**Background**
Music schools and shops need a first electric guitar for teenagers and adults who take lessons. Pupils play sitting or standing, at home and in classrooms, close to lamps and computers. Teachers set the guitars up themselves, and a local repairer does the rest. It is a cheap product, so cost weighs heavily in every choice. We plan 20,000 a year.

**Goals**
- Six strings, a 648 mm scale and 24 frets, as on the guitars the teachers use. All frets must be usable by an average adult hand, and each must lie within 0.2 mm of its calculated place.
- The player can change between a bright and a warm sound in one movement, and can set volume and treble while playing.
- Mains hum stays low in a classroom. No battery.
- String height over the 12th fret can be set anywhere from 1.2 to 1.9 mm, and each string's sounding length over at least 6 mm, with hand tools.
- It stays in tune through a one-hour lesson.
- A repairer can reach the controls and their wiring with a screwdriver, once the strings are off.

**Constraints**
- Strings: common ball-end sets, 0.23 to 1.07 mm thick. A set pulls up to 400 N in all, and stays at pitch for years.
- Rooms from 40 to 70 % relative humidity through the year. The neck must be correctable when it bows either way.
- Mass at most 4.2 kg.
- It must fit a case with 1,090 × 350 mm of room inside, with everything that sticks out.
- It takes a standard 6.35 mm mono cable plug and an ordinary guitar strap.

---

**445 N that never lets go**

The strings set the structure. A set pulls up to 400 N and pupils tune sharp, so I design for 445 N, or 74 N a string. It acts for years, so creep matters as much as strength. The seasons matter too: wood changes width, and a neck bows.

The case gives 1,090 mm of length and the scale takes 648. The headstock takes about 178 mm beyond the nut's front, and the body with its strap button about 156 mm behind the end of the scale. That makes 982 mm. The body is 316 mm wide.

I considered gluing the neck in. It would look cleaner, but neck and body would then go through sanding and finishing as one awkward piece, and a bad neck would scrap a finished body. I screw it on. The heel sits in a pocket 16 mm deep in a 45 mm body and bears against the pocket's end. Four 4 × 40 mm wood screws pass through a steel plate and 22 mm of body, and bite 15.5 mm into the heel. The strings run 28.5 mm above the pocket floor, so at worst they tip the neck with 445 × 28.5 = 12.7 N·m about the heel's end. The front screws, 41 mm from that end, carry about 140 N each. Over the thread's surface, π × 4 × 15.5 = 195 mm², that is 0.7 N/mm², where handbook values for maple give about 13 before a screw pulls out.

The pocket has 0.2 mm of play at each side, because over the year a flat-sawn heel 56 mm wide moves by about 1 mm and its mahogany pocket by about 0.6 mm, an estimated difference of 0.4 mm. The price is a visible gap and a little freedom to skew, so the fitter lines the neck up with the outer strings before the last turn of the screws.

**A neck that can be put right**

The neck is maple with a rosewood fretboard: 42 mm wide at the nut, 56 mm at the board's end, 20 mm deep at fret 1 and 22 mm at fret 12. A single-acting truss rod is cheaper, but it only corrects a forward bow, and the brief asks for both. I buy a two-way rod 460 mm long and shut it in a channel under the fretboard. A 4 mm hexagon key turns it from the headstock, under a small cover.

The headstock leans back 10 degrees, which presses the strings into the nut. In line with the neck, it would leave a string hardly any bend on its way to the farthest post, and would need a stepped face and string guides. Cut from one plank, though, a leaning head needs 178 × sin 10° + 14 × cos 10° = 45 mm of thickness for a heel of 19 mm, and the grain runs out across the head. So the blank is glued up first, with the head's grain along the head, and then routed as one.

The weakest section is under the nut, where the fretboard has ended and the rod's pocket is 10 mm deep. The pull acts about 13.6 mm above its centre. Taken as a plain 42 × 10 mm bar (700 mm³), it sees 445 × 13.6 / 700 = 8.6 N/mm², about a tenth of what maple stands along the grain.

The board is 6 mm thick with a 355 mm radius. The frets are bought as barbed wire and pressed over glue into sawn slots 0.6 mm wide. The barbs measure 0.9 mm, so each side bites 0.15 mm. Two beech pins keep the board from sliding on its wet glue.

**Six strings, each with its own settings**

A sprung vibrato bridge would please some pupils. But its springs must balance the whole 400 N, and when one string slackens the other five go out of tune. For lessons I choose a fixed bridge. Each string enters from the back, and its ball stops in a steel ferrule that bears on a shoulder in the wood. The string then rises through the bridge plate and bends over its saddle.

Plate and saddles are zinc die castings, which at this volume give walls, grooves and countersinks in one shot; the saddles' threads are cut afterwards. A screw through the rear wall draws each saddle back against a spring, over 8 mm. Two M2.5 set screws raise or lower its front by 1.5 mm from the middle. The strings are 10.5 mm apart here and 7 mm at the nut, which keeps the outer ones at least 2.9 mm inside the fretboard's edges.

The tuners are bought, three a side, at 16:1. A string loads its post with 74 × 3 = 222 N·mm. The worm's lead angle is about 5 degrees, shallow enough for friction to hold it.

**Hum, and where the wiring lives**

Single coils are cheapest, but they pick up every lamp. I use two coils a pickup, in series, wound and magnetised opposite ways: the string's signals add and the hum cancels. One pickup near the bridge sounds bright, one near the neck warm, and a three-way blade selector gives either or both. Two 500 kilohm potentiometers and a 22 nF capacitor set volume and treble without a battery. A 0.3 mm aluminium shield closes the mouth of the control cavity. A wire trapped under the bridge plate grounds the strings.

I could put the controls in a cavity from the back, with its own cover, and hang the pickups in separate frames. Everything would then be wired inside a painted body. Instead, one pickguard carries pickups, controls and shield, and is soldered on the bench. Its neck notch runs open into the neck pickup's window, so it lifts off past the fretboard while the neck stays on. The selector's lugs reach 27 mm below the body's face; the cavity is 33 mm deep and leaves 12 mm of wood.

**Making and assembling 20,000**

The body is mahogany, routed from both faces, drilled in the edge in a jig, then painted. It has a forearm bevel, a belly cut and 7 mm of relief behind the neck joint. Routers also cut the neck, the fretboard, and the guard and rod cover from PVC sheet. Nut, bobbins and switch tip are ABS mouldings. Baseplates, shield, neck plate and jack plate are stamped; ferrules and pickup slugs are cold headed; knobs and strap buttons are turned brass. Screws, springs' wire, electrics, tuners and magnets are stock.

The neck is completed first: pins, rod, fretboard, dots, frets, nut, tuners, cover. Pickups are built and hung in the guard, then shield, controls and knobs follow. The body gets its ferrules, ground wire, bridge, jack and strap buttons, then the neck. The guard is connected and screwed down, and the guitar is strung and set up.

**Against the brief**

- Scale 648 mm and 24 frets: met. Fret places within 0.2 mm: to be tested. The slots are sawn in two set-ups, which I expect to add about 0.05 mm.
- Use of all frets: to be tested. The treble cutaway reaches past the last fret, but the pocket's cheek still stands beside the last two frets, and behind them the hand meets the joint, not the slim neck. If hands fall short, the joint must be cut back.
- Bright and warm sound, volume and treble: met. No battery: met. Low hum: to be tested.
- String height: met. It is 1.44 to 1.53 mm as set on a straight neck, and every string can go from 0.84 to 2.14 mm, past both ends of the 1.2 to 1.9 mm asked.
- Sounding length: met, 8 mm on every string against 6.
- String sets: met. The 4 mm balls stop at the ferrules' 2.6 mm eyes, and the posts' 1.8 mm holes take the 1.07 mm string.
- Tuning over an hour: to be tested.
- Access: met, with eleven screws for the guard and four for the jack.
- String pull: met for strength by the sums above, and at the ferrules' shoulders with 74 / 31 = 2.4 N/mm², where mahogany stands about 7 across the grain; years of creep are to be tested.
- Humidity: the rod works both ways, but the pocket's play only just covers the estimate; a year's cycle is to be tested, and the pocket widened if the heel binds.
- Mass: I estimate 3.5 kg against 4.2; to be weighed.
- Case: met, 982 × 316 mm over the strap button, in 1,090 × 350 mm.
- Plug: met, with a standard socket. Strap: to be tried with ordinary straps.
- Price: not costed.

Some weak spots stay open until they are mended. The length, height, pickup and pole screws have no end stop and can be turned out of their threads; the set-up sheet must give their travel. A hard pull on a knob can bow the guard, and the thin shield with it, so the guard needs a screw nearer the knobs. The strings pass the ferrules' unrounded eyes, which must be rounded. The ABS nut will wear under wound strings and is a part to replace; it needs a harder material.

design.py (build123d, millimetres) builds the pieces and their assembly, and ends with product, the parts list, where each made piece names the folder of its shop programs. Its other words: bodies: what moves as one, the first standing still; joins: how the copies of a body hold; joints: a tree, each at 0 in the pose drawn; couples: gears, screws, belts and cables; followers: pushed along until they touch; springs: their two ends; cables: drawn only; order: each copy with the way it comes from, and how far; show: about six seconds of the product at work; yearly: how many are made in a year; spec: the ratings, loads, sizes and flows of such a product. Part 1 of 2:

FILE: design.py
from functools import cache
from math import cos, degrees, pi, radians, sqrt, tan

from build123d import *

# x runs along the strings from the end of the scale, y to the bass side, z up from the body's back.

# Strings, bass to treble
SCALE = 648
GAUGES = (1.07, 0.81, 0.61, 0.41, 0.28, 0.23)
BRIDGE_PITCH, NUT_PITCH, POLE_PITCH = 10.5, 7, 10.4
SETBACKS = (3.5, 2.5, 1.5, 3.5, 2.5, 1.5)  # intonation
STRING_Z = 58.2  # on the saddles, at the crown of the radius
STRING_HOLE_X, STRING_HOLE_D = -11, 3.2  # under the saddle's slot over its whole travel
STRING_PULL = 445

# Body
BODY_T, EDGE_R = 45, 4
BODY_POINTS = [
    (-45, -159), (-10, -153), (30, -137), (70, -117.5), (99, -110), (126, -115), (160, -129), (190, -134), (216, -131),
    (231, -124.5), (234, -117), (228.5, -111), (214, -110.5), (198, -110), (175, -103), (157, -88), (151, -68), (158, -46),
    (177, -32), (196, -28), (211, -21), (217, -3), (214, 19), (207, 45), (212, 70), (232, 91), (262, 102), (283, 103),
    (296, 103), (301.5, 109.5), (297, 119), (274, 131), (245, 133.5), (205, 126), (165, 113), (124, 104.5), (85, 112), (45, 129),
    (0, 148), (-45, 157), (-85, 151), (-118, 126), (-138, 86), (-144.5, 35), (-145, -25), (-141, -85)]
JACK_CENTRE, JACK_R, JACK_ANGLE, JACK_SWEEP = (-51.5, -73.5), 86, 239, 34  # the edge is a true arc under the jack plate
ARM_BEVEL = Plane(Pos(-64, 96, BODY_T) * Rot(0, 0, 29) * Rot(-13, 0, 0))
BELLY_AT, BELLY_R, BELLY_SLOPE = (120, 190), 125, 21  # belly cut
HEEL_AT, RELIEF_R, RELIEF_DEPTH, RELIEF_SLOPE = (205, 0), 54, 7, 18  # relief round the neck joint
POCKET_DEPTH, POCKET_PLAY, CHEEK_END = 16, 0.2, 177  # play at each side, for varnish and the wood's movement; the heel's end is seated
CAVITY_R = 6.5  # corners of the cavities
PICKUP_CAVITY, EAR_CAVITY, PICKUP_DEPTH = (40, 72), (16, 89), 23
CONTROL_CAVITY, CONTROL_DEPTH = [(-34, -121), (-16, -135), (8, -112), (31, -119), (77, -79), (62, -62), (13, -61)], 33
CHANNELS, CHANNEL_W = [((44, -30), (44, -68)), ((120, -28), (66, -76))], 14  # for the pickup leads
JACK_BORE_D, JACK_BORE_DEPTH = 25, 38
JACK_WIRE_D, JACK_WIRE_TO = 8, (-25, -120, BODY_T / 2)
SCREEN_D = 2.4  # screened cable from the pickups and to the jack
GROUND_D, GROUND_FROM, GROUND_TO = 3, (4, -21, BODY_T), (21, -21, BODY_T - 17)  # passage for the bridge wire
STRAP_POINTS = [(-145, 0), (302, 107)]

# Neck: its z = 0 is the face that carries the fretboard
NUT_W, END_W, BOARD_END, HEEL_END = 42, 56, 150.5, 157
HEEL_T, HEEL_R = 19, 6.5
NECK_Z = BODY_T - POCKET_DEPTH + HEEL_T
NECK_T, NECK_T_RISE = 13.7, 0.007  # wood under the nut and its growth toward the heel
HEEL_BLEND, HEAD_BLEND = (262, 222), (649, 686)  # where the round back flares out
NECK_SCREW_X, NECK_SCREW_PITCH, NECK_SCREW_HOLE = 184, (28, 30), 4.2
NECK_PLATE, NECK_PLATE_T = (41, 43, 6), 2.5
ROD_L, ROD_W, ROD_H, ROD_D, ROD_AXIS, BARREL_D, BARREL_L, ROD_X = 460, 6, 9, 5, 3, 7, 14, 650  # truss rod
KEY_POCKET = (ROD_X + 11, ROD_X + 33, 10, ROD_H)  # from, to, width, depth; room to swing a 4 mm key by 60 degrees
ROD_CHANNEL = (ROD_X - ROD_L - ROD_W / 2, KEY_POCKET[1] - 5, ROD_W + 0.1, ROD_H)
BARREL_POCKET = (ROD_X - BARREL_L - 4, ROD_X + 2.3, BARREL_D + 1, ROD_H + 1)  # its end keeps the rod from sliding

# Fretboard, frets and nut
BOARD_T, BOARD_R = 6, 355
FRETS, CROWN_R, TANG_H, FRET_BEVEL = 24, 1.4, 1.4, 30
SLOT_W, SLOT_DEPTH, TANG_W, BARB_W = 0.6, 1.6, 0.6, 0.9  # sawn to the board's radius, for standard barbed fret wire
PINS, PIN_D, PIN_HOLE, PIN_L = [(236, 12), (594, -10)], 3, 3.1, 7  # dowels that locate the board while its glue sets
PIN_UP, PIN_DEPTH = 2.5, 5  # their holes in board and neck
DOT_D, DOT_HOLE, DOT_T, DOT_PITCH, DOT_INSET = 4, 4.1, 2, 6.8, 8.5
DOT_ROWS = {3: 1, 5: 1, 7: 1, 9: 1, 12: 3, 15: 1, 17: 1, 19: 1, 21: 1, 24: 3}
SIDE_DOT_D, SIDE_DOT_HOLE, SIDE_DOT_L, SIDE_DOT_Z = 2, 2.05, 3, 2.5
NUT_T, NUT_H, NOTCH_DEPTH = 5, 8.5, 1

# Headstock: its x runs from the nut along the face, its z = 0 is the face
HEAD_ANGLE, HEAD_T = 10, 14
HEAD_X = SCALE + NUT_T
HEAD = Pos(HEAD_X, 0, 0) * Rot(0, HEAD_ANGLE, 0)  # its place on the neck
VOLUTE_X = HEAD_X + (HEEL_T - HEAD_T / cos(radians(HEAD_ANGLE))) / tan(radians(HEAD_ANGLE))  # where its back leaves the heel's level
NECK_BLANK_T = 45  # to the tip of the headstock
HEAD_FLARE, HEAD_CORNER, HEAD_WAIST = (20, 27), (35, 41.5), (90, 27.8)
HEAD_SHORT_TIP, HEAD_HOLLOW, HEAD_LONG_TIP = (154, 23), (161, 3), (178, -23.5)
POSTS, POST_HOLE = [(55, 21), (88, 15.6), (121, 10.2)], 10  # standard 10 mm tuner holes
POST_TOP, POST_EYE, POST_D, TUNER_DEEP, TUNER_LUG = 25, 20.5, 6, 10, (-3, 11.5)  # in-line lugs, as the last two posts stand too close for side lugs
MODULE, TUNER_RATIO, WORM_R = 0.4, 16, 2.3  # worm gear in the tuners
WHEEL_R = MODULE * TUNER_RATIO / 2
WORM_OFF = WHEEL_R + WORM_R
BUTTON_FROM, BUTTON_TO, BUTTON_W = 21, 35, 21
COVER_L, COVER_W, COVER_T, COVER_BEVEL, COVER_SCREWS = 42, 25, 1.5, 0.7, [(7, 8.5), (7, -8.5), (35, 0)]

# Pickguard
GUARD_T, GUARD_BEVEL, GUARD_PLAY = 2.3, 1.4, 0.6
GUARD_Z = BODY_T + GUARD_T
GUARD_POINTS = [
    (188, 25), (193, 39), (195, 48), (190, 53), (180, 52.5), (160, 49), (138, 47.5), (110, 51.5), (80, 62), (55, 72), (37, 75),
    (21, 67), (13.5, 50), (11.5, 20), (11.5, -20), (9, -50), (0, -67), (-20, -89), (-40, -113), (-51, -131), (-47, -143.5),
    (-33, -147), (-5, -141.5), (30, -127), (65, -110.5), (100, -103), (130, -107), (160, -120), (190, -128), (209, -127.5),
    (217.5, -124.5), (220, -121), (217, -117.5), (208, -116), (193, -114.5), (170, -107), (152, -90), (145, -68), (150, -46), (170, -26)]
GUARD_SCREWS = [(21.5, 55), (72.5, 58.5), (117, 44), (186.5, 45.5), (141.5, -50.5), (196, -121.5), (137, -104.5), (74, -99), (19, -124), (-44.5, -135.5), (15.5, -55)]
PICKUP_XS, PICKUP_WINDOW, PICKUP_SCREW_Y = (38.5, 131), (38.5, 70, 3), 38.5
POTS, POT_HOLE, POT_TAB, POT_TAB_HOLE = [((20.5, -73.5), 0), ((-16.5, -118), 135)], 7.3, 7.8, 3  # volume, tone: place and turn
SWITCH_AT, SWITCH_ANGLE, SWITCH_SCREWS, SWITCH_HOLE, SWITCH_SLOT = (48, -95.5), 42, 41.3, 3.4, (27, 2)  # standard blade switch, screws 41.3 apart
SHIELD_T, SHIELD_INSET = 0.3, 0.5  # screen in the mouth of the control cavity
LEVER_PIVOT, LEVER_THROW, LEVER_L, BLADE = -17, 28, 31.5, (4, 1.2)
TIP_D, TIP_L, TIP_GRIP = 6.5, 12, 7
KNOB_D, KNOB_H, KNOB_DOME, KNOB_Z = 18.5, 16, 2.5, GUARD_Z + 1
KNOB_RECESS, KNOB_BORE, KNOB_SCREW_Z = (13, 4.2), (6.1, 12.5), 7.5  # on a standard 6 mm D shaft
SHAFT_FLAT = 1.5  # from the shaft's axis

# Pickups: their z = 0 is the top of the baseplate
PICKUP_Z, PICKUP_LIFT, POLE_ROW, POLE_D, POLE_SINK, POLE_SEAT = 41, 2, 9.25, 5, 1.5, 2.8
BOBBIN_L, BOBBIN_W, BOBBIN_H, FLANGE_T, FLANGE_EDGE, CORE_W = 68, 18.3, 9, 1.3, 1.1, 7.4
MAGNET_T, MAGNET_L, SHIM_W = 3, 58, 6
BASE_W, BASE_L, BASE_T, BASE_CORNER, BEND_R = 36, 59, 1.5, 3, 1.5
LEG_W, LEG_Y, LEG_DROP, FOOT_END, COLLAR_H = 12, 32, 8, 42.5, 1
BOBBIN_SCREW_Y = POLE_PITCH * 2

# Bridge
BRIDGE_BACK, BRIDGE_FRONT, BRIDGE_W, BRIDGE_T, BRIDGE_H = -34.5, 10, 71, 3, 14
REAR_WALL, BRIDGE_INSIDE, WALL_SLOPE_X, WALL_DROP = 6, 63.4, -12, 5
STRING_MOUTH = 4.4, 40  # the flare that eases each string out of the plate: diameter, angle
BRIDGE_SCREWS = [(-24.5, k * 2 * BRIDGE_PITCH) for k in (-1, 0, 1)]
SADDLE_BACK, SADDLE_FRONT, SADDLE_W, SADDLE_H, SADDLE_AXIS = -17, 5, 10.3, 7, 3  # from the crest, where the string leaves
CREST_Z, CREST_R, RAMP_LEAN, NOSE_X, NOSE_FALL = 6.5, 2, 5, -1, 12
GROOVE_R, GROOVE_ANGLE, GROOVE_H = 0.6, 60, 1.5  # its root takes the thickest string
SADDLE_SLOT, HEIGHT_SCREW, SADDLE_LIFT = (-11.5, 4), (2, 2.7), 1.5  # the slot clears the end of the length screw
HEAD_SINK, SADDLE_GAP = 2.5, (4, 12)  # the length screws' counterbore; least and most room for the springs
FERRULE_D, FERRULE_L, FERRULE_BORE, FERRULE_EYE = 8, 9, (5.4, 6.5), 2.6

# Fittings on the edge
JACK_PLATE, JACK_PLATE_T, JACK_HOLE, JACK_SCREWS = (31, 30, 5), 1.5, 9.7, (18, 10)  # degrees of the edge, width, corners; for a standard 6.35 mm socket
STRAP_D, STRAP_FOOT, STRAP_L, STRAP_EDGE, FELT_D, FELT_T = 13, 10, 9.5, 0.8, 11, 1
COVE_Z, COVE_R = 4, 3  # the strap button's waist

# Holes for wood screws: pilots (diameter, depth) and countersunk holes (diameter, head)
GUARD_PILOT, BRIDGE_PILOT, NECK_PILOT, COVER_PILOT, TUNER_PILOT = (2.1, 11), (2.5, 23), (2.8, 16), (1.4, 7.5), (1.6, 8)
GUARD_SINK, BRIDGE_SINK, NECK_SINK, COVER_SINK, JACK_SINK, STRAP_SINK = (3.4, 6), (3.8, 7), (4.5, 8), (2.2, 4), (2.8, 5), (3.8, 7)

DRAFT = 1
UP = Align.CENTER, Align.CENTER, Align.MIN
DOWN = Align.CENTER, Align.CENTER, Align.MAX


def row(pitch):
    """The y of the six strings, bass first."""
    return [(2.5 - k) * pitch for k in range(6)]


def fret_x(n):
    return SCALE * 2 ** (-n / 12)


def half_width(x):
    return (NUT_W + (END_W - NUT_W) * (SCALE - x) / (SCALE - BOARD_END)) / 2


def drop(y):
    """How far the fretboard's radius falls at y."""
    return BOARD_R - sqrt(BOARD_R**2 - y**2)


def bore(plane, d, depth):
    """A drilled hole with its point, from the plane's origin against its normal."""
    point = d / 2 / tan(radians(59))
    section = Face(Wire.make_polygon([(0, 0, 3), (d / 2, 0, 3), (d / 2, 0, -depth), (0, 0, -depth - point)]))
    return plane * Solid.revolve(section, 360, Axis.Z)


def facing(x, y, z, way=1):
    return Plane((x, y, z), z_dir=(0, 0, way))


def neck_plan(start, end, play=0):
    return [(x, side * (half_width(x) + play)) for x, side in ((start, 1), (start, -1), (end, -1), (end, 1))]


@cache
def body_outline():
    with BuildLine() as outline:
        seat = CenterArc(JACK_CENTRE, JACK_R, JACK_ANGLE - JACK_SWEEP / 2, JACK_SWEEP)
        Spline(seat @ 1, *BODY_POINTS, seat @ 0, tangents=(seat % 1, seat % 0), tangent_scalars=(1, 1))
    return outline.wire()


def on_edge(x, y):
    """The plane that touches the body's edge there, at half its thickness."""
    edge = body_outline().edges().sort_by(SortBy.LENGTH)[-1]
    at = edge.closest_points((x, y, 0))[0]
    along = edge.tangent_at(at)
    return Plane(at + (0, 0, BODY_T / 2), x_dir=along, z_dir=(along.Y, -along.X, 0))


STRAP_SEATS = [on_edge(*p) for p in STRAP_POINTS]
JACK_SEAT = Plane(Pos(*JACK_CENTRE, BODY_T / 2) * Rot(0, 0, JACK_ANGLE + 90) * Rot(90, 0, 0) * Pos(0, 0, JACK_R))
JACK_SCREW_SEATS = [Pos(0, j * JACK_SCREWS[1], -JACK_R) * Rot(0, i * degrees(JACK_SCREWS[0] / JACK_R), 0) * Pos(0, 0, JACK_R) for i in (-1, 1) for j in (-1, 1)]
NECK_SCREWS = [(NECK_SCREW_X + p.position.X, p.position.Y) for p in GridLocations(*NECK_SCREW_PITCH, 2, 2)]
DOTS = [(x := (fret_x(n) + fret_x(n - 1)) / 2, (1 if n <= 12 else -1) * (half_width(x) - DOT_INSET - k * DOT_PITCH)) for n, count in DOT_ROWS.items() for k in range(count)]
SIDE_DOTS = [Plane((x := (fret_x(n) + fret_x(n - 1)) / 2, half_width(x), SIDE_DOT_Z), z_dir=(0, 1, 0)) for n in DOT_ROWS]
TUNERS = [(Pos(x, side * y, -HEAD_T) * Rot(0, 0, 90 * side), -side) for side in (1, -1) for x, y in POSTS[::side]]  # place and hand, bass first
TUNER_SCREWS = [place * Pos(TUNER_LUG[0], -hand * TUNER_LUG[1]) for place, hand in TUNERS]
SWITCH = Pos(*SWITCH_AT) * Rot(0, 0, SWITCH_ANGLE)
SADDLES = [Vector(-back, y, STRING_Z - drop(y) - CREST_Z) for back, y in zip(SETBACKS, row(BRIDGE_PITCH))]

# Holes in the body's edge and on the slant: mouth, diameter, depth
EDGE_HOLES = [
    (JACK_SEAT, JACK_BORE_D, JACK_BORE_DEPTH),
    (Plane(JACK_SEAT.origin, z_dir=JACK_SEAT.origin - JACK_WIRE_TO), JACK_WIRE_D, round((JACK_SEAT.origin - JACK_WIRE_TO).length)),
    *[(Plane(JACK_SEAT.location * seat), 1.7, 12) for seat in JACK_SCREW_SEATS],
    *[(seat, 2.5, 22) for seat in STRAP_SEATS],
    (Plane(GROUND_FROM, z_dir=Vector(GROUND_FROM) - GROUND_TO), GROUND_D, round((Vector(GROUND_FROM) - GROUND_TO).length))]


def neck_pocket():
    with BuildSketch() as pocket:
        Polygon(*neck_plan(HEEL_END, HEEL_BLEND[0], POCKET_PLAY), align=None)
        fillet(pocket.vertices().sort_by(Axis.X)[:2], HEEL_R)
        with Locations((CHEEK_END, -NUT_W / 2)):  # the treble cheek ends bluntly
            Rectangle(HEEL_BLEND[0] - CHEEK_END, 25, align=(Align.MIN, Align.MAX))
    return pocket.sketch


def pickup_cavities():
    with BuildSketch() as cavities:
        with Locations([(x, 0) for x in PICKUP_XS]):
            RectangleRounded(*PICKUP_CAVITY, 3.5)
            RectangleRounded(*EAR_CAVITY, 3.5)
        for a, b in CHANNELS:
            SlotCenterPoint((Vector(a) + b) / 2, b, CHANNEL_W)
    return cavities.sketch


def control_cavity():
    with BuildSketch() as cavity:
        Polygon(*CONTROL_CAVITY, align=None)
        fillet(cavity.vertices(), CAVITY_R)
    return cavity.sketch


def body_blank():
    """The outer shape, before cavities and holes."""
    with BuildPart() as blank:
        extrude(Face(body_outline()), BODY_T, dir=(0, 0, 1))
        split(bisect_by=ARM_BEVEL, keep=Keep.BOTTOM)
        with Locations(BELLY_AT):
            Cone(BELLY_R, BELLY_R / 2, BELLY_R / 2 * tan(radians(BELLY_SLOPE)), rotation=(0, 0, 90), align=UP, mode=Mode.SUBTRACT)
        with Locations(HEEL_AT):
            Cone(RELIEF_R + RELIEF_DEPTH / tan(radians(RELIEF_SLOPE)), RELIEF_R, RELIEF_DEPTH, align=UP, mode=Mode.SUBTRACT)
        sides = blank.faces().filter_by(lambda f: abs(f.normal_at().Z) < 0.01)
        fillet([e for f in sides for e in f.edges() if abs((e % 0.5).Z) < 0.9], EDGE_R)
    return blank.part


def make_body():
    with BuildPart() as body:
        add(body_blank())
        for sketch, depth in ((neck_pocket(), POCKET_DEPTH), (pickup_cavities(), PICKUP_DEPTH), (control_cavity(), CONTROL_DEPTH)):
            extrude(Pos(0, 0, BODY_T) * sketch, depth, dir=(0, 0, -1), mode=Mode.SUBTRACT)
        with Locations([(STRING_HOLE_X, y) for y in row(BRIDGE_PITCH)]):
            Cylinder(STRING_HOLE_D / 2, BODY_T, align=UP, mode=Mode.SUBTRACT)
            Cylinder(FERRULE_D / 2, FERRULE_L, align=UP, mode=Mode.SUBTRACT)
        with Locations(NECK_SCREWS):
            Cylinder(NECK_SCREW_HOLE / 2, BODY_T, align=UP, mode=Mode.SUBTRACT)
        add([bore(facing(*p, BODY_T), *GUARD_PILOT) for p in GUARD_SCREWS], mode=Mode.SUBTRACT)
        add([bore(facing(*p, BODY_T), *BRIDGE_PILOT) for p in BRIDGE_SCREWS], mode=Mode.SUBTRACT)
        for hole in EDGE_HOLES:
            add(bore(*hole), mode=Mode.SUBTRACT)
    return body.part


def back_section(x):
    """Half width and depth of the ellipse that forms the neck's back at x."""
    heel, head = (max((x - start) / (end - start), 0) ** 2 for start, end in (HEEL_BLEND, HEAD_BLEND))
    return half_width(x) + 0.4 + 34 * heel + 60 * head, NECK_T + NECK_T_RISE * (SCALE - x) + 5 * heel + 14 * head


@cache
def carving():
    """The wood that is carved away under the round back."""
    start, end = HEEL_BLEND[1], HEAD_BLEND[1]
    with BuildPart() as back:
        for a, b, steps in ((start, HEEL_BLEND[0], 6), (HEEL_BLEND[0], HEAD_BLEND[0], 1), (HEAD_BLEND[0], end, 6)):
            for x in [a + (b - a) * k / steps for k in range(steps + 1)]:
                with BuildSketch(Plane.YZ.offset(x)):
                    Ellipse(*back_section(x))
            loft()
    with BuildPart() as waste:
        with Locations(((start + end) / 2, 0, -0.5)):
            Box(end - start - 1, 100, 40, align=DOWN)
        add(back.part, mode=Mode.SUBTRACT)
    return waste.part


def rod_channel():
    with BuildPart() as channel:
        for start, end, width, depth in (ROD_CHANNEL, BARREL_POCKET, KEY_POCKET):
            with BuildSketch(Plane.XY.offset(-depth)), Locations(((start + end) / 2, 0)):
                SlotOverall(end - start, width)
            extrude(amount=depth + 1)
    return channel.part


def neck_outline():
    """Neck and headstock, seen square to the fretboard."""
    def on_head(point, side=1):
        return HEAD_X + point[0] * cos(radians(HEAD_ANGLE)), side * point[1]

    heel, other_heel, other_throat, throat = neck_plan(HEEL_END, HEAD_X)
    with BuildSketch() as outline:
        with BuildLine():
            Polyline(throat, heel, other_heel, other_throat)
            for side, start, tip in ((1, throat, HEAD_SHORT_TIP), (-1, other_throat, HEAD_LONG_TIP)):
                ThreePointArc(start, on_head(HEAD_FLARE, side), on_head(HEAD_CORNER, side))
                ThreePointArc(on_head(HEAD_CORNER, side), on_head(HEAD_WAIST, side), on_head(tip))
            ThreePointArc(on_head(HEAD_SHORT_TIP), on_head(HEAD_HOLLOW), on_head(HEAD_LONG_TIP))
        make_face()
        fillet(outline.vertices().sort_by(Axis.X)[:2], HEEL_R)
        fillet(outline.vertices().filter_by(lambda v: v.X > HEAD_X + HEAD_FLARE[0]), 1.5)
    return outline.sketch


def neck_blank():
    """The outer shape, before channel and holes."""
    with BuildPart() as blank:
        with BuildSketch(Plane.XZ):
            tip = [(HEAD * Pos(HEAD_LONG_TIP[0] + 5, 0, z)).position for z in (0, -HEAD_T)]
            Polygon((HEEL_END - 1, 0), (HEEL_END - 1, -HEEL_T), (VOLUTE_X, -HEEL_T), *[(p.X, p.Z) for p in tip[::-1]], (HEAD_X, 0), align=None)
        extrude(amount=END_W, both=True)
        extrude(neck_outline(), NECK_BLANK_T + 1, dir=(0, 0, -1), mode=Mode.INTERSECT)
        add(carving(), mode=Mode.SUBTRACT)
    return blank.part


def make_neck():
    """Neck and headstock are carved and finished as one, from a blank that is glued up first."""
    with BuildPart() as neck:
        add(neck_blank())
        add(rod_channel(), mode=Mode.SUBTRACT)
        with Locations([HEAD * place for place, _ in TUNERS]):
            Cylinder(POST_HOLE / 2, HEAD_T, align=UP, mode=Mode.SUBTRACT)
        add([HEAD * bore(facing(*p.position, -1), *TUNER_PILOT) for p in TUNER_SCREWS], mode=Mode.SUBTRACT)
        add([HEAD * bore(facing(*p, 0), *COVER_PILOT) for p in COVER_SCREWS], mode=Mode.SUBTRACT)
        add([bore(facing(*p, -HEEL_T, -1), *NECK_PILOT) for p in NECK_SCREWS], mode=Mode.SUBTRACT)
        add([bore(facing(*p, 0), PIN_HOLE, PIN_DEPTH) for p in PINS], mode=Mode.SUBTRACT)
    return neck.part

def make_fretboard():
    with BuildPart() as board:
        with BuildSketch():
            Polygon(*neck_plan(BOARD_END, SCALE), align=None)
        extrude(amount=BOARD_T + 1)
        with Locations((SCALE / 2, 0, BOARD_T - BOARD_R)):
            Cylinder(BOARD_R, SCALE + 2, rotation=(0, 90, 0), mode=Mode.INTERSECT)
        with BuildSketch(*[Plane.YZ.offset(fret_x(n)) for n in range(1, FRETS + 1)]):
            Rectangle(END_W, BOARD_T + 1, align=(Align.CENTER, Align.MIN))
            with Locations((0, BOARD_T - BOARD_R)):
                Circle(BOARD_R - SLOT_DEPTH, mode=Mode.SUBTRACT)
        extrude(amount=SLOT_W / 2, both=True, mode=Mode.SUBTRACT)
        with Locations([(x, y, BOARD_T - drop(y) - DOT_T) for x, y in DOTS]):
            Cylinder(DOT_HOLE / 2, BOARD_T, align=UP, mode=Mode.SUBTRACT)
        add([bore(seat, SIDE_DOT_HOLE, SIDE_DOT_L) for seat in SIDE_DOTS], mode=Mode.SUBTRACT)
        add([bore(facing(*p, 0, -1), PIN_HOLE, PIN_UP) for p in PINS], mode=Mode.SUBTRACT)
    return board.part


def make_board_pin():
    with BuildPart() as pin:
        Cylinder(PIN_D / 2, PIN_L, align=UP)
    return pin.part


def make_dot():
    with BuildPart() as dot:
        Cylinder(DOT_D / 2, DOT_T, align=DOWN)
    return dot.part


def make_side_dot():
    with BuildPart() as dot:
        Cylinder(SIDE_DOT_D / 2, SIDE_DOT_L, align=DOWN)
    return dot.part


def make_nut():
    with BuildPart() as nut:
        with BuildSketch():
            Rectangle(NUT_T, NUT_W, align=(Align.MIN, Align.CENTER))
        extrude(amount=NUT_H + 1, taper=DRAFT / 2)
        with Locations(Pos(0, 0, NUT_H) * Rot(0, HEAD_ANGLE, 0)):  # the top falls toward the headstock
            with Locations((0, 0, -BOARD_R)):
                Cylinder(BOARD_R, 4 * NUT_T, rotation=(0, 90, 0), mode=Mode.INTERSECT)
            with Locations([(0, y, -drop(y) - NOTCH_DEPTH) for y in row(NUT_PITCH)]):
                Box(4 * NUT_T, 3, 3, rotation=(45, 0, 0), align=(Align.CENTER, Align.MIN, Align.MIN), mode=Mode.SUBTRACT)
        with BuildSketch(), Locations([(NUT_T / 2, side * NUT_W / 4.2) for side in (1, -1)]):  # cored from below
            SlotOverall(18, 1.6, rotation=90)
        extrude(amount=4.5, taper=DRAFT, mode=Mode.SUBTRACT)
    return nut.part


def cover_outline():
    with BuildSketch() as outline:
        with BuildLine():
            Polyline((COVER_L / 3, COVER_W / 2), (0.5, COVER_W / 2), (0.5, -COVER_W / 2), (COVER_L / 3, -COVER_W / 2))
            for side in (1, -1):
                TangentArc((COVER_L / 3, side * COVER_W / 2), (COVER_L, 0), tangent=(1, 0))
        make_face()
        fillet(outline.vertices().filter_by(lambda v: abs(v.X - COVER_L / 3) > 1), 1.5)
    return outline.sketch


def make_rod_cover():
    with BuildPart() as cover:
        extrude(cover_outline(), COVER_T, dir=(0, 0, 1))
        chamfer(cover.edges().group_by(Axis.Z)[-1], COVER_BEVEL)
        with Locations([(*p, COVER_T) for p in COVER_SCREWS]):
            CounterSinkHole(COVER_SINK[0] / 2, COVER_SINK[1] / 2, counter_sink_angle=90)
    return cover.part


def guard_outline():
    with BuildSketch() as outline:
        with BuildLine():
            Spline(*GUARD_POINTS)
            Line(GUARD_POINTS[-1], GUARD_POINTS[0])
        make_face()
    return outline.sketch


def guard_windows():
    with BuildSketch() as windows:
        Polygon(*neck_plan(PICKUP_XS[1], HEEL_BLEND[1], GUARD_PLAY), align=None)  # open into the window, so the guard lifts past the fretboard
        with Locations([(x, 0) for x in PICKUP_XS]):
            RectangleRounded(*PICKUP_WINDOW)
    return windows.sketch


EARS = [(x, side * PICKUP_SCREW_Y) for x in PICKUP_XS for side in (1, -1)]
CONTROL_HOLES = {  # diameter: places
    POT_TAB_HOLE: [tuple((Pos(*at) * Rot(0, 0, turn) * Pos(POT_TAB, 0)).position)[:2] for at, turn in POTS],
    SWITCH_HOLE: [tuple((SWITCH * Pos(side * SWITCH_SCREWS / 2, 0)).position)[:2] for side in (1, -1)],
    POT_HOLE: [at for at, _ in POTS]}
GUARD_HOLES = {**CONTROL_HOLES, POT_TAB_HOLE: EARS + CONTROL_HOLES[POT_TAB_HOLE]}


def control_holes(holes):
    with BuildSketch() as cuts:
        with Locations(SWITCH):
            SlotOverall(*SWITCH_SLOT)
        for d, places in holes.items():
            with Locations(places):
                Circle(d / 2)
    return cuts.sketch


def make_pickguard():
    with BuildPart() as guard:
        extrude(guard_outline(), GUARD_T, dir=(0, 0, 1))
        chamfer(guard.edges().group_by(Axis.Z)[-1], GUARD_BEVEL)
        extrude(guard_windows(), GUARD_T, dir=(0, 0, 1), mode=Mode.SUBTRACT)
        extrude(control_holes(GUARD_HOLES), GUARD_T, dir=(0, 0, 1), mode=Mode.SUBTRACT)
        with Locations([(*p, GUARD_T) for p in GUARD_SCREWS]):
            CounterSinkHole(GUARD_SINK[0] / 2, GUARD_SINK[1] / 2, counter_sink_angle=90)
    return guard.part


def make_shield():
    """Clamped under the guard by the potentiometers and the selector, whose cases it joins."""
    with BuildPart() as shield:
        with BuildSketch():
            add(control_cavity())
            offset(amount=-SHIELD_INSET)
            add(control_holes(CONTROL_HOLES), mode=Mode.SUBTRACT)
        extrude(amount=SHIELD_T, dir=(0, 0, 1))
    return shield.part


def make_neck_plate():
    with BuildPart() as plate:
        with BuildSketch():
            RectangleRounded(*NECK_PLATE)
        extrude(amount=NECK_PLATE_T)
        with Locations((0, 0, NECK_PLATE_T)), GridLocations(*NECK_SCREW_PITCH, 2, 2):
            CounterSinkHole(NECK_SINK[0] / 2, NECK_SINK[1] / 2, counter_sink_angle=90)
    return plate.part


def make_jack_plate():
    sweep_angle, width, corner = JACK_PLATE
    axis = Axis((0, 0, -JACK_R), (0, 1, 0))
    with BuildPart() as plate:
        with BuildSketch(Plane.YZ) as section:
            Rectangle(width, JACK_PLATE_T, align=(Align.CENTER, Align.MIN))
        revolve(section.sketch.rotate(axis, -sweep_angle / 2), axis, sweep_angle)
        fillet(plate.edges().group_by(SortBy.LENGTH)[0], corner)
        Cylinder(JACK_HOLE / 2, 10, mode=Mode.SUBTRACT)
        with Locations([seat * Pos(0, 0, JACK_PLATE_T) for seat in JACK_SCREW_SEATS]):
            CounterSinkHole(JACK_SINK[0] / 2, JACK_SINK[1] / 2, 5, counter_sink_angle=90)
    return plate.part


def make_bridge_plate():
    length, wall = BRIDGE_FRONT - BRIDGE_BACK, BRIDGE_BACK + REAR_WALL
    with BuildPart() as plate:
        with BuildSketch(), Locations((BRIDGE_BACK + length / 2, 0)):
            RectangleRounded(length, BRIDGE_W, 2.5)
        extrude(amount=BRIDGE_H, taper=DRAFT)
        split(bisect_by=Plane((WALL_SLOPE_X, 0, BRIDGE_H), z_dir=(WALL_DROP, 0, BRIDGE_FRONT - WALL_SLOPE_X)), keep=Keep.BOTTOM)
        fillet(plate.edges().filter_by(lambda e: min(v.Z for v in e.vertices()) > BRIDGE_T), 1)
        with BuildPart(mode=Mode.SUBTRACT) as tray:
            with BuildSketch(Plane.XY.offset(BRIDGE_T)), Locations((wall + length / 2, 0)):
                RectangleRounded(length, BRIDGE_INSIDE, 0.5)
            extrude(amount=BRIDGE_H, taper=-2 * DRAFT)
            fillet(tray.edges().group_by(Axis.Z)[0], 0.4)
        with Locations([(STRING_HOLE_X, y, BRIDGE_T) for y in row(BRIDGE_PITCH)]):
            CounterSinkHole(STRING_HOLE_D / 2, STRING_MOUTH[0] / 2, counter_sink_angle=STRING_MOUTH[1])
        with Locations([(*p, BRIDGE_T) for p in BRIDGE_SCREWS]):
            CounterSinkHole(BRIDGE_SINK[0] / 2, BRIDGE_SINK[1] / 2, counter_sink_angle=90)
        add(length_screw_holes(), mode=Mode.SUBTRACT)
    return plate.part


def length_screw_holes():
    with BuildPart() as holes:
        with Locations([Pos(BRIDGE_BACK, s.Y, s.Z + SADDLE_AXIS - BODY_T) * Rot(0, 90, 0) for s in SADDLES]):
            Cone(3.2, 3.15, HEAD_SINK, align=UP)
            Cone(1.9, 1.82, REAR_WALL + 0.5, align=UP)  # room for the screw to rock
    return holes.part


def string_groove():
    """Up the front of the slot, over the round crest and down the nose."""
    half = (GROOVE_H + GROOVE_R) * tan(radians(GROOVE_ANGLE / 2))
    with BuildPart() as groove:
        with BuildLine(Plane.XZ) as floor:
            crest = CenterArc((0, CREST_Z - CREST_R), CREST_R, 90 - NOSE_FALL, 90 + NOSE_FALL - RAMP_LEAN)
            Line(crest @ 0, crest @ 0 - (crest % 0) * SADDLE_H)
            Line(crest @ 1, crest @ 1 + (crest % 1) * SADDLE_H)
        with BuildSketch(Plane.YZ.shift_origin((0, 0, CREST_Z))) as section:
            Polygon((0, -GROOVE_R), (half, GROOVE_H), (-half, GROOVE_H), align=None)
            fillet(section.vertices().sort_by(Axis.Y)[0], GROOVE_R)
        sweep(path=floor.line)
    return groove.part


def saddle_casting():
    start, width = SADDLE_SLOT
    with BuildPart() as saddle:
        with BuildSketch(), Locations(((SADDLE_BACK + SADDLE_FRONT) / 2, 0)):
            RectangleRounded(SADDLE_FRONT - SADDLE_BACK, SADDLE_W, 0.8)
        extrude(amount=SADDLE_H, taper=DRAFT)
        split(bisect_by=Plane(Pos(NOSE_X, 0, SADDLE_H) * Rot(0, NOSE_FALL, 0)), keep=Keep.BOTTOM)
        fillet(saddle.edges().filter_by(lambda e: min(v.Z for v in e.vertices()) > SADDLE_AXIS and abs(e.center().X - NOSE_X) > 0.1), 0.4)
        for z, ease in ((0, 0.25), (SADDLE_H, 0)):
            end = -CREST_R - (SADDLE_H - z) * tan(radians(RAMP_LEAN))
            with BuildSketch(Plane.XY.offset(z)), Locations(((start + ease + end) / 2, 0)):
                SlotOverall(end - start - ease, width - 2 * ease)
        loft(ruled=True, mode=Mode.SUBTRACT)
        add(string_groove(), mode=Mode.SUBTRACT)
    return saddle.part


def make_saddle():
    with BuildPart() as saddle:
        add(saddle_casting())
        with Locations([(HEIGHT_SCREW[0], side * HEIGHT_SCREW[1]) for side in (1, -1)]):
            Hole(1.25)  # M2.5
        with Locations(Pos(SADDLE_BACK, 0, SADDLE_AXIS) * Rot(0, 90, 0)):
            Cylinder(1.5, SADDLE_SLOT[0] - SADDLE_BACK + 2, align=UP, mode=Mode.SUBTRACT)  # M3
    return saddle.part


SPRING_D, SPRING_WIRE = 5, 0.4
SADDLE_SPRINGS = [s.X + SADDLE_BACK - BRIDGE_BACK - REAR_WALL + 0.2 for s in SADDLES]  # fitted lengths
PICKUP_SPRING = BODY_T - PICKUP_Z + LEG_DROP


def make_spring(length):
    with BuildPart() as spring:
        Cylinder(SPRING_D / 2, length, align=UP)
        Hole(SPRING_D / 2 - SPRING_WIRE)
    return spring.part


def make_ferrule():
    with BuildPart() as ferrule:
        Cylinder(FERRULE_D / 2 + 0.04, FERRULE_L, align=UP)  # knurled, and 0.08 tight in the wood
        chamfer(ferrule.edges().sort_by(Axis.Z)[-1], 0.5)
        Cylinder(FERRULE_BORE[0] / 2, FERRULE_BORE[1], align=UP, mode=Mode.SUBTRACT)
        Hole(FERRULE_EYE / 2)
    return ferrule.part


BASE_HOLES = [(-POLE_ROW, y, 3) for y in row(POLE_PITCH)] + [(i * POLE_ROW, j * BOBBIN_SCREW_Y, 2.4) for i in (1, -1) for j in (1, -1)]


def make_baseplate():
    mid = -BASE_T / 2
    with BuildPart() as plate:
        with BuildSketch(Plane.YZ):
            with BuildLine():
                FilletPolyline((-FOOT_END, mid - LEG_DROP), (-LEG_Y, mid - LEG_DROP), (-LEG_Y, mid), (LEG_Y, mid), (LEG_Y, mid - LEG_DROP), (FOOT_END, mid - LEG_DROP), radius=BEND_R + BASE_T / 2)
            trace(line_width=BASE_T)
        extrude(amount=BASE_W / 2, both=True)
        with BuildSketch():
            RectangleRounded(BASE_W, BASE_L, BASE_CORNER)
            RectangleRounded(LEG_W, 2 * FOOT_END, BASE_CORNER)
        extrude(amount=-2 * LEG_DROP, mode=Mode.INTERSECT)
        with Locations([(0, side * PICKUP_SCREW_Y, -LEG_DROP - BASE_T) for side in (1, -1)]):  # collars, drawn out of the feet
            Cylinder((2.5 + BASE_T) / 2, COLLAR_H, align=DOWN)
        for x, y, d in BASE_HOLES + [(0, side * PICKUP_SCREW_Y, 2.5) for side in (1, -1)]:  # the feet are tapped M2.5
            with Locations((x, y)):
                Hole(d / 2)
    return plate.part


def winding_room():
    """The groove of a bobbin, drafted toward both sides."""
    with BuildPart() as room:
        with BuildSketch(Plane.XZ):
            Polygon((0, FLANGE_T), (BOBBIN_W / 2, FLANGE_EDGE), (BOBBIN_W / 2, BOBBIN_H - FLANGE_EDGE), (0, BOBBIN_H - FLANGE_T), align=None)
            mirror(about=Plane.YZ)
        extrude(amount=BOBBIN_L / 2, both=True)
        with BuildSketch():
            SlotCenterToCenter(5 * POLE_PITCH, CORE_W, rotation=90)
        extrude(amount=BOBBIN_H, mode=Mode.SUBTRACT)
    return room.part


def bobbin(hole, counterbore):
    with BuildPart() as part:
        with BuildSketch():
            SlotOverall(BOBBIN_L, BOBBIN_W, rotation=90)
        extrude(amount=BOBBIN_H)
        add(winding_room(), mode=Mode.SUBTRACT)
        with Locations([(0, y, BOBBIN_H) for y in row(POLE_PITCH)]):
            Hole(hole / 2)
            with Locations((0, 0, -POLE_SEAT)):  # drafted under the straight seat
                Cone(hole / 2 + (BOBBIN_H - POLE_SEAT) * tan(radians(DRAFT)), hole / 2, BOBBIN_H - POLE_SEAT, align=DOWN, mode=Mode.SUBTRACT)
            if counterbore:
                Cylinder(POLE_D / 2, counterbore, align=DOWN, mode=Mode.SUBTRACT)
        with GridLocations(0, POLE_PITCH, 1, 5):  # cored; the outer two take the bobbin screws
            Cone(0.95, 0.85, BOBBIN_H - 2, align=UP, mode=Mode.SUBTRACT)
    return part.part


def make_slug_bobbin():
    return bobbin(POLE_D - 0.08, 0)


def make_screw_bobbin():
    return bobbin(2.7, POLE_SINK)


def make_slug():
    with BuildPart() as slug:
        Cylinder(POLE_D / 2, MAGNET_T + BOBBIN_H, align=UP)
        chamfer(slug.edges().filter_by(GeomType.CIRCLE), 0.3)
    return slug.part


def make_keeper():
    with BuildPart() as keeper:
        Box(POLE_D, MAGNET_L, MAGNET_T, align=UP)
        with GridLocations(0, POLE_PITCH, 1, 6):
            Hole(1.25)  # M2.5
        with GridLocations(0, 2 * BOBBIN_SCREW_Y, 1, 2):
            Hole(1.2)
    return keeper.part


def make_shim():
    with BuildPart() as shim:
        Box(SHIM_W, MAGNET_L, MAGNET_T, align=UP)
    return shim.part


def make_knob():
    r = KNOB_D / 2
    with BuildPart() as knob:
        with BuildSketch(Plane.XZ):
            with BuildLine():
                Polyline((r, KNOB_H - KNOB_DOME), (r, 0.4), (r - 0.4, 0), (0, 0), (0, KNOB_H))
                TangentArc((0, KNOB_H), (r, KNOB_H - KNOB_DOME), tangent=(1, 0))
            make_face()
        revolve(axis=Axis.Z)
        for d, depth in (KNOB_RECESS, KNOB_BORE):
            Cylinder(d / 2, depth, align=UP, mode=Mode.SUBTRACT)
        with Locations(Pos(0, 0, KNOB_SCREW_Z) * Rot(0, 90, 0)):
            Cylinder(1.5, KNOB_D, align=UP, mode=Mode.SUBTRACT)  # M3
    return knob.part


def make_switch_tip():
    shoulder = TIP_L - TIP_D / 2
    with BuildPart() as tip:
        with BuildSketch(Plane.XZ):
            with BuildLine():
                Polyline((0, TIP_L), (0, 0), (TIP_D / 2 - 0.3, 0), (TIP_D / 2, shoulder))
                RadiusArc((0, TIP_L), (TIP_D / 2, shoulder), TIP_D / 2)
            make_face()
        revolve(axis=Axis.Z)
        Box(BLADE[0] - 0.04, BLADE[1] - 0.04, TIP_GRIP, align=UP, mode=Mode.SUBTRACT)
    return tip.part


def make_strap_button():
    with BuildPart() as button:
        with BuildSketch(Plane.XZ) as section:
            Polygon((0, 0), (STRAP_FOOT / 2, 0), (STRAP_FOOT / 2, COVE_Z), (STRAP_D / 2, COVE_Z), (STRAP_D / 2, STRAP_L), (0, STRAP_L), align=None)
            fillet(section.vertices().group_by(Axis.Y)[-1].sort_by(Axis.X)[-1], STRAP_EDGE)
            with Locations((STRAP_D / 2, COVE_Z)):
                Circle(COVE_R, mode=Mode.SUBTRACT)
        revolve(axis=Axis.Z)
        with Locations((0, 0, STRAP_L)):
            CounterSinkHole(STRAP_SINK[0] / 2, STRAP_SINK[1] / 2, counter_sink_angle=90)
    return button.part


def make_felt():
    with BuildPart() as felt:
        Cylinder(FELT_D / 2, FELT_T, align=UP)
        Hole(STRAP_SINK[0] / 2)
    return felt.part


# Bought parts


def cross_recess(d, top):
    with BuildPart() as recess:
        with BuildSketch(Plane.XY.offset(top)):
            Rectangle(d, d / 4)
            Rectangle(d / 4, d)
        extrude(amount=-d / 3)
    return recess.part


def make_wood_screw(d, length):
    with BuildPart() as screw:
        with BuildSketch(Plane.XZ):
            Polygon((0, 0), (0, -length), (d / 2, 1.2 * d - length), (d / 2, -d / 2), (d, 0), align=None)
        revolve(axis=Axis.Z)
        add(cross_recess(d, 0), mode=Mode.SUBTRACT)
    return screw.part


def make_pan_screw(d, length, head_d, head_h):
    with BuildPart() as screw:
        Cylinder(head_d / 2, head_h, align=UP)
        fillet(screw.edges().sort_by(Axis.Z)[-1], head_h / 2)
        Cylinder(d / 2, length, align=DOWN)
        add(cross_recess(d, head_h), mode=Mode.SUBTRACT)
    return screw.part


def make_set_screw(d, length):
    with BuildPart() as screw:
        Cylinder(d / 2, length, align=DOWN)
        chamfer(screw.edges().sort_by(Axis.Z)[0], 0.12 * d)
        with BuildSketch():
            RegularPolygon(d / 4, 6, major_radius=False)
        extrude(amount=-0.8 * d, mode=Mode.SUBTRACT)
    return screw.part


def make_pole_screw():
    with BuildPart() as screw:
        Cylinder(2.25, 1.8, align=UP)
        Cylinder(1.25, 16, align=DOWN)
        with Locations((0, 0, 1.8)):
            Box(5, 0.7, 1.4, rotation=(0, 0, 60), mode=Mode.SUBTRACT)
    return screw.part


def fret_section():
    with BuildSketch(Plane.XZ) as section:
        Circle(CROWN_R)
        split(bisect_by=Plane.ZX)
        Rectangle(TANG_W, TANG_H, align=(Align.CENTER, Align.MAX))
        with Locations((0, -TANG_H / 2)):  # the row of barbs, as one ridge
            Trapezoid(BARB_W, 0.3, 60, rotation=180)
    return section.sketch


def make_fret(n):
    """Fret n, its ends dressed to the board; z = 0 is the crown of the board."""
    half = half_width(fret_x(n))
    axis = Axis((0, 0, -BOARD_R), (1, 0, 0))
    with BuildPart() as fret:
        revolve(fret_section().rotate(axis, -6), axis, 12)
        for side in (1, -1):
            for slope in (0, FRET_BEVEL):  # cut flush, then bevelled above the wood
                split(bisect_by=Plane((0, side * half, -drop(half)), z_dir=(0, side, tan(radians(slope)))), keep=Keep.BOTTOM)
    return fret.part


def make_magnet():
    with BuildPart() as magnet:
        Box(2 * POLE_ROW - POLE_D, MAGNET_L, MAGNET_T, align=UP)
    return magnet.part


def make_coil():
    with BuildPart() as coil:
        with BuildSketch(Plane.XY.offset(FLANGE_T)):
            SlotOverall(BOBBIN_L - 1.5, BOBBIN_W - 1.5, rotation=90)
            SlotCenterToCenter(5 * POLE_PITCH, CORE_W, rotation=90, mode=Mode.SUBTRACT)
        extrude(amount=BOBBIN_H - 2 * FLANGE_T)
    return coil.part


def make_ball_end():
    with BuildPart() as ball:
        Cylinder(2, 2.8, rotation=(90, 0, 0))
        Cylinder(1, 2.8, rotation=(90, 0, 0), mode=Mode.SUBTRACT)
    return ball.part

def make_tuner_housing(hand):
    lug = TUNER_LUG[0], -hand * TUNER_LUG[1]
    worm = Pos(0, hand * WORM_OFF, -TUNER_DEEP / 2) * Rot(0, 90, 0)
    with BuildPart() as housing:
        with BuildSketch(), Locations((0, hand * 1.5)):
            RectangleRounded(16, WORM_OFF + 13, 5)
        extrude(amount=-TUNER_DEEP)
        fillet(housing.edges().group_by(Axis.Z)[0], 2.5)
        with BuildSketch():
            SlotCenterPoint(Vector(lug) / 2, lug, 6)
            with Locations(lug):
                Circle(1.2, mode=Mode.SUBTRACT)
        extrude(amount=-2.5)
        with Locations(worm):
            Cylinder(3.6, 13, align=UP)
        Cylinder(POST_HOLE / 2 - 0.1, 6, align=UP)  # threaded collar
        Cylinder(4, 6, align=UP, mode=Mode.SUBTRACT)
        Cylinder(POST_D / 2 + 0.05, 8, mode=Mode.SUBTRACT)
        with Locations((0, 0, -TUNER_DEEP / 2)):
            Cylinder(WHEEL_R + 2 * MODULE, 3.1, mode=Mode.SUBTRACT)
        with Locations(worm):
            Cylinder(WORM_R + MODULE + 0.05, 8.1, mode=Mode.SUBTRACT)
            Cylinder(2.05, 14, align=UP, mode=Mode.SUBTRACT)
    return housing.part


def make_tuner_bush():
    with BuildPart() as bush:
        with BuildSketch(Plane.XY.offset(HEAD_T + 0.8)):
            RegularPolygon(5, 6, major_radius=False)
        extrude(amount=2.7)
        with Locations((0, 0, HEAD_T)):
            Cylinder(7, 0.8, align=UP)  # washer
            Cylinder(4, HEAD_T - 1.5, align=DOWN)
        Hole(POST_D / 2 + 0.05)
    return bush.part


def make_tuner_post():
    r, root, tip, foot = POST_D / 2, WHEEL_R - 1.25 * MODULE, WHEEL_R + MODULE, 1.5 - TUNER_DEEP / 2
    with BuildPart() as post:
        with BuildSketch(Plane.XZ):
            with BuildLine():
                Polyline((r, POST_EYE - 3), (r, foot), (0, foot), (0, POST_TOP), (r - 0.6, POST_TOP), (r, POST_TOP - 0.6), (r, POST_EYE + 3))
                ThreePointArc((r, POST_EYE + 3), (r - 0.7, POST_EYE), (r, POST_EYE - 3))
            make_face()
        revolve(axis=Axis.Z)
        with Locations((0, 0, POST_EYE)):
            Cylinder(0.9, 2 * POST_D, rotation=(0, 90, 0), mode=Mode.SUBTRACT)
        with BuildSketch(Plane.XY.offset(foot)):  # worm wheel
            Circle(root)
            with PolarLocations(0, TUNER_RATIO):
                Polygon((root - 0.1, -0.28), (WHEEL_R, -0.24), (tip, -0.07), (tip, 0.07), (WHEEL_R, 0.24), (root - 0.1, 0.28), align=None)
        extrude(amount=-3)
    return post.part


def worm_gear():
    lead, root, out = pi * MODULE, WORM_R - 1.25 * MODULE, WORM_R + 1.25 * MODULE
    with BuildPart() as groove:
        with BuildSketch(Plane.XZ):
            Polygon((root, -0.13), (out, -0.5), (out, 0.5), (root, 0.13), align=None)
        sweep(path=Edge.make_helix(lead, lead, WORM_R), is_frenet=True)
    with BuildPart() as gear:
        Cylinder(WORM_R + MODULE, 8, rotation=(0, 0, 45))
        for k in range(-2, 2):
            add(Pos(0, 0, k * lead) * groove.part, mode=Mode.SUBTRACT)
    return gear.part


def make_tuner_button():
    with BuildPart() as button:
        with BuildSketch() as outline:
            with Locations((BUTTON_FROM + 2, 0)):
                Ellipse(BUTTON_TO - BUTTON_FROM - 2, BUTTON_W / 2)
            split(bisect_by=Plane.YZ.offset(BUTTON_FROM))
            fillet(outline.vertices().group_by(Axis.X)[0], 3)
        extrude(amount=2.8, both=True)
        fillet(button.edges().filter_by(Plane.XY), 1.8)
        with Locations(Pos(BUTTON_FROM, 0, 0) * Rot(0, 90, 0)):
            Cylinder(2, BUTTON_FROM - 4, align=DOWN)  # shaft
            Cylinder(2.6, 5)  # collar
        add(Plane((0, 0, 0), x_dir=(0, -1, 0), z_dir=(1, 0, 0)) * worm_gear())
    return button.part


def make_truss_bar():
    with BuildPart() as bar:
        length = ROD_L - BARREL_L - 0.3
        with Locations((ROD_L - length / 2, 0, ROD_H)):
            Box(length, ROD_W, ROD_H - 2 * ROD_AXIS, align=DOWN)
        with Locations((ROD_L - length + 5, 0), (ROD_L - 5, 0)):
            Box(10, ROD_W, ROD_H, align=UP)  # blocks, threaded right and left
        with Locations((0, 0, ROD_AXIS)):
            Cylinder(ROD_D / 2 + 0.03, 2 * ROD_L - 4, rotation=(0, 90, 0), mode=Mode.SUBTRACT)
    return bar.part


def make_truss_rod():
    with BuildPart() as rod:
        Cylinder(BARREL_D / 2, BARREL_L, rotation=(0, 90, 0), align=UP)
        chamfer(rod.edges().filter_by(GeomType.CIRCLE), 0.4)
        Cylinder(ROD_D / 2, ROD_L - 3, rotation=(0, 90, 0), align=UP)
        with BuildSketch(Plane.YZ):
            RegularPolygon(2, 6, major_radius=False)  # for a standard 4 mm key
        extrude(amount=8, mode=Mode.SUBTRACT)
    return rod.part


POT_DEEP, POT_LUGS = 8.5, [(x, -16.5, -3.55) for x in (-5, 0, 5)]  # anticlockwise end, wiper, clockwise end
PANEL_NUT_T, WASHER_T = 2, 0.5


def make_pot_case():
    with BuildPart() as case:
        Cylinder(8.25, POT_DEEP, align=DOWN)
        Cylinder(3.5, 7, align=UP)  # M7 bush
        with Locations((0, -6.25, -2.6)):
            Box(14, 12.5, 1.4)  # the track's board
        with Locations(POT_LUGS):
            with Locations((0, -1)):
                Box(2.2, 14, 0.5, align=(Align.CENTER, Align.MIN, Align.CENTER))
            Cylinder(0.6, 1, mode=Mode.SUBTRACT)
        with Locations((POT_TAB, 0, 0.5)):
            Box(0.9, 2.4, 2)
        with Locations((0, 0, -1.5)):
            Cylinder(3.06, 9, align=UP, mode=Mode.SUBTRACT)
    return case.part


def make_pot_shaft():
    with BuildPart() as shaft:
        with Locations((0, 0, 15)):
            Cylinder(3, 16.4, align=DOWN)
            with Locations((SHAFT_FLAT + 1, 0)):
                Box(2, 6, 7, align=DOWN, mode=Mode.SUBTRACT)
    return shaft.part


def hex_nut(across, d):
    with BuildPart() as nut:
        with BuildSketch():
            RegularPolygon(across / 2, 6, major_radius=False)
            Circle(d / 2, mode=Mode.SUBTRACT)
        extrude(amount=PANEL_NUT_T)
    return nut.part


def washer(outer, inner):
    with BuildPart() as ring:
        Cylinder(outer / 2, WASHER_T, align=UP)
        Hole(inner / 2)
    return ring.part


def make_capacitor():
    """Drawn on the tone potentiometer, from its wiper lug to the back of its case."""
    x, y, z = POT_LUGS[1]
    low = -POT_DEEP - 3.5
    with BuildPart() as capacitor:
        with BuildLine() as leads:
            FilletPolyline((x, y - 0.3, z + 1), (x, y - 0.3, low), (x, 0, low), (x, 0, -POT_DEEP), radius=1)
        with BuildSketch(Plane.XY.offset(-POT_DEEP)):
            Circle(0.3)
        sweep(path=leads.line)
        with Locations((x, y / 2, low)):
            Cylinder(2.5, 10, rotation=(90, 0, 0))
    return capacitor.part


SWITCH_LUGS = [(x, 0, -26) for x in (-12, 0, 12)]  # bridge, common, neck


def make_switch_frame():
    with BuildPart() as frame:
        Box(48, 9, 1.5, align=DOWN)
        Box(34, 9, 22, align=DOWN)
        with Locations([(x, y, z + 1.5) for x, y, z in SWITCH_LUGS]):
            Box(3, 0.5, 5)
        with GridLocations(SWITCH_SCREWS, 0, 2, 1):
            Hole(1.5)  # M3
        with BuildSketch(Plane.XZ), Locations((0, LEVER_PIVOT)):  # the lever's room, whose ends stop it
            Polygon((0, 0), *[(side * LEVER_L * tan(radians(LEVER_THROW)), LEVER_L) for side in (1, -1)], align=None)
            offset(amount=BLADE[0] / 2 + 0.03)
        extrude(amount=BLADE[1] / 2 + 0.05, both=True, mode=Mode.SUBTRACT)
        with Locations((0, 0, LEVER_PIVOT)):
            Cylinder(1.03, 5, rotation=(90, 0, 0), mode=Mode.SUBTRACT)
    return frame.part


def make_switch_lever():
    with BuildPart() as lever:
        Box(*BLADE, LEVER_L, align=UP)
        Cylinder(BLADE[0] / 2, BLADE[1], rotation=(90, 0, 0))
        Cylinder(1, 4.9, rotation=(90, 0, 0))  # pivot
        with BuildSketch(Plane.XZ), Locations([(0, LEVER_L - k * TIP_GRIP / 3) for k in (1, 2)]):  # barbs that bite into the tip
            Trapezoid(BLADE[0] + 0.4, 0.8, 70, align=(Align.CENTER, Align.MIN))
        extrude(amount=BLADE[1] / 2, both=True)
    return lever.part


JACK_TAGS, JACK_NUT = [(0, y, -29) for y in (6, -6)], 12.7  # tip, sleeve
JACK_INSET = PANEL_NUT_T + JACK_NUT**2 / (6 * JACK_R)  # the inner nut's corners bear inside the curved plate


def make_jack():
    with BuildPart() as jack:
        Box(16, 19, 25, align=DOWN)
        chamfer(jack.edges().filter_by(Axis.Z), 1)
        Cylinder(4.75, 8, align=UP)
        with Locations([(x, y, z + 1) for x, y, z in JACK_TAGS]):
            Box(2, 0.5, 6)
        with Locations((0, 0, 8)):
            Hole(3.225, 31)  # for a standard 6.35 mm plug
    return jack.part


# Places in the guitar
ON_NECK = Pos(0, 0, NECK_Z)
ON_HEAD = ON_NECK * HEAD
ROD = Pos(ROD_X, 0, NECK_Z - ROD_H) * Rot(0, 0, 180)
PICKUPS = [Pos(x, 0, PICKUP_Z) * Rot(0, 0, turn) for x, turn in zip(PICKUP_XS, (0, 180))]  # bridge, neck: the pole screws face outward
SHIELD_Z = BODY_T - SHIELD_T
POT_PLACES = [Pos(*at, SHIELD_Z) * Rot(0, 0, turn) for at, turn in POTS]
ON_SWITCH = Pos(0, 0, SHIELD_Z) * SWITCH
LEVER = ON_SWITCH * Pos(0, 0, LEVER_PIVOT) * Rot(0, -LEVER_THROW, 0)
JACK = JACK_SEAT.location * Pos(0, 0, -JACK_INSET)
BUTTONS = [ON_HEAD * place * Pos(0, hand * WORM_OFF, -TUNER_DEEP / 2) * Rot(90 - 90 * hand, 0, 0) for place, hand in TUNERS]
FLIP, ALONG_X = Rot(180, 0, 0), Rot(0, 90, 0)


def copies(piece, places):
    return [place * piece for place in places]


def in_pickups(*points):
    return [pickup * Pos(*p) for pickup in PICKUPS for p in points]


def fret(n):
    return Pos(fret_x(n), 0, NECK_Z + BOARD_T) * make_fret(n)


def saddle_springs(k):
    """Strings k and k + 3 have the same setback."""
    return copies(make_spring(SADDLE_SPRINGS[k]), [Pos(BRIDGE_BACK + REAR_WALL - 0.15, s.Y, s.Z + SADDLE_AXIS) * ALONG_X for s in SADDLES[k::3]])


if __name__ == "__main__":
    assembly = Compound(children=[
        make_body(),  # Body-1
        ON_NECK * make_neck(),  # Neck-1
        *copies(make_board_pin(), [ON_NECK * Pos(*p, -PIN_DEPTH) for p in PINS]),  # Board pin
        ON_NECK * make_fretboard(),  # Fretboard-1
        fret(1),  # Fret 1-1
        fret(2),  # Fret 2-1
        fret(3),  # Fret 3-1
        fret(4),  # Fret 4-1
        fret(5),  # Fret 5-1
        fret(6),  # Fret 6-1
        fret(7),  # Fret 7-1
        fret(8),  # Fret 8-1
        fret(9),  # Fret 9-1
        fret(10),  # Fret 10-1
        fret(11),  # Fret 11-1
        fret(12),  # Fret 12-1
        fret(13),  # Fret 13-1
        fret(14),  # Fret 14-1
        fret(15),  # Fret 15-1
        fret(16),  # Fret 16-1
        fret(17),  # Fret 17-1
        fret(18),  # Fret 18-1
        fret(19),  # Fret 19-1
        fret(20),  # Fret 20-1
        fret(21),  # Fret 21-1
        fret(22),  # Fret 22-1
        fret(23),  # Fret 23-1
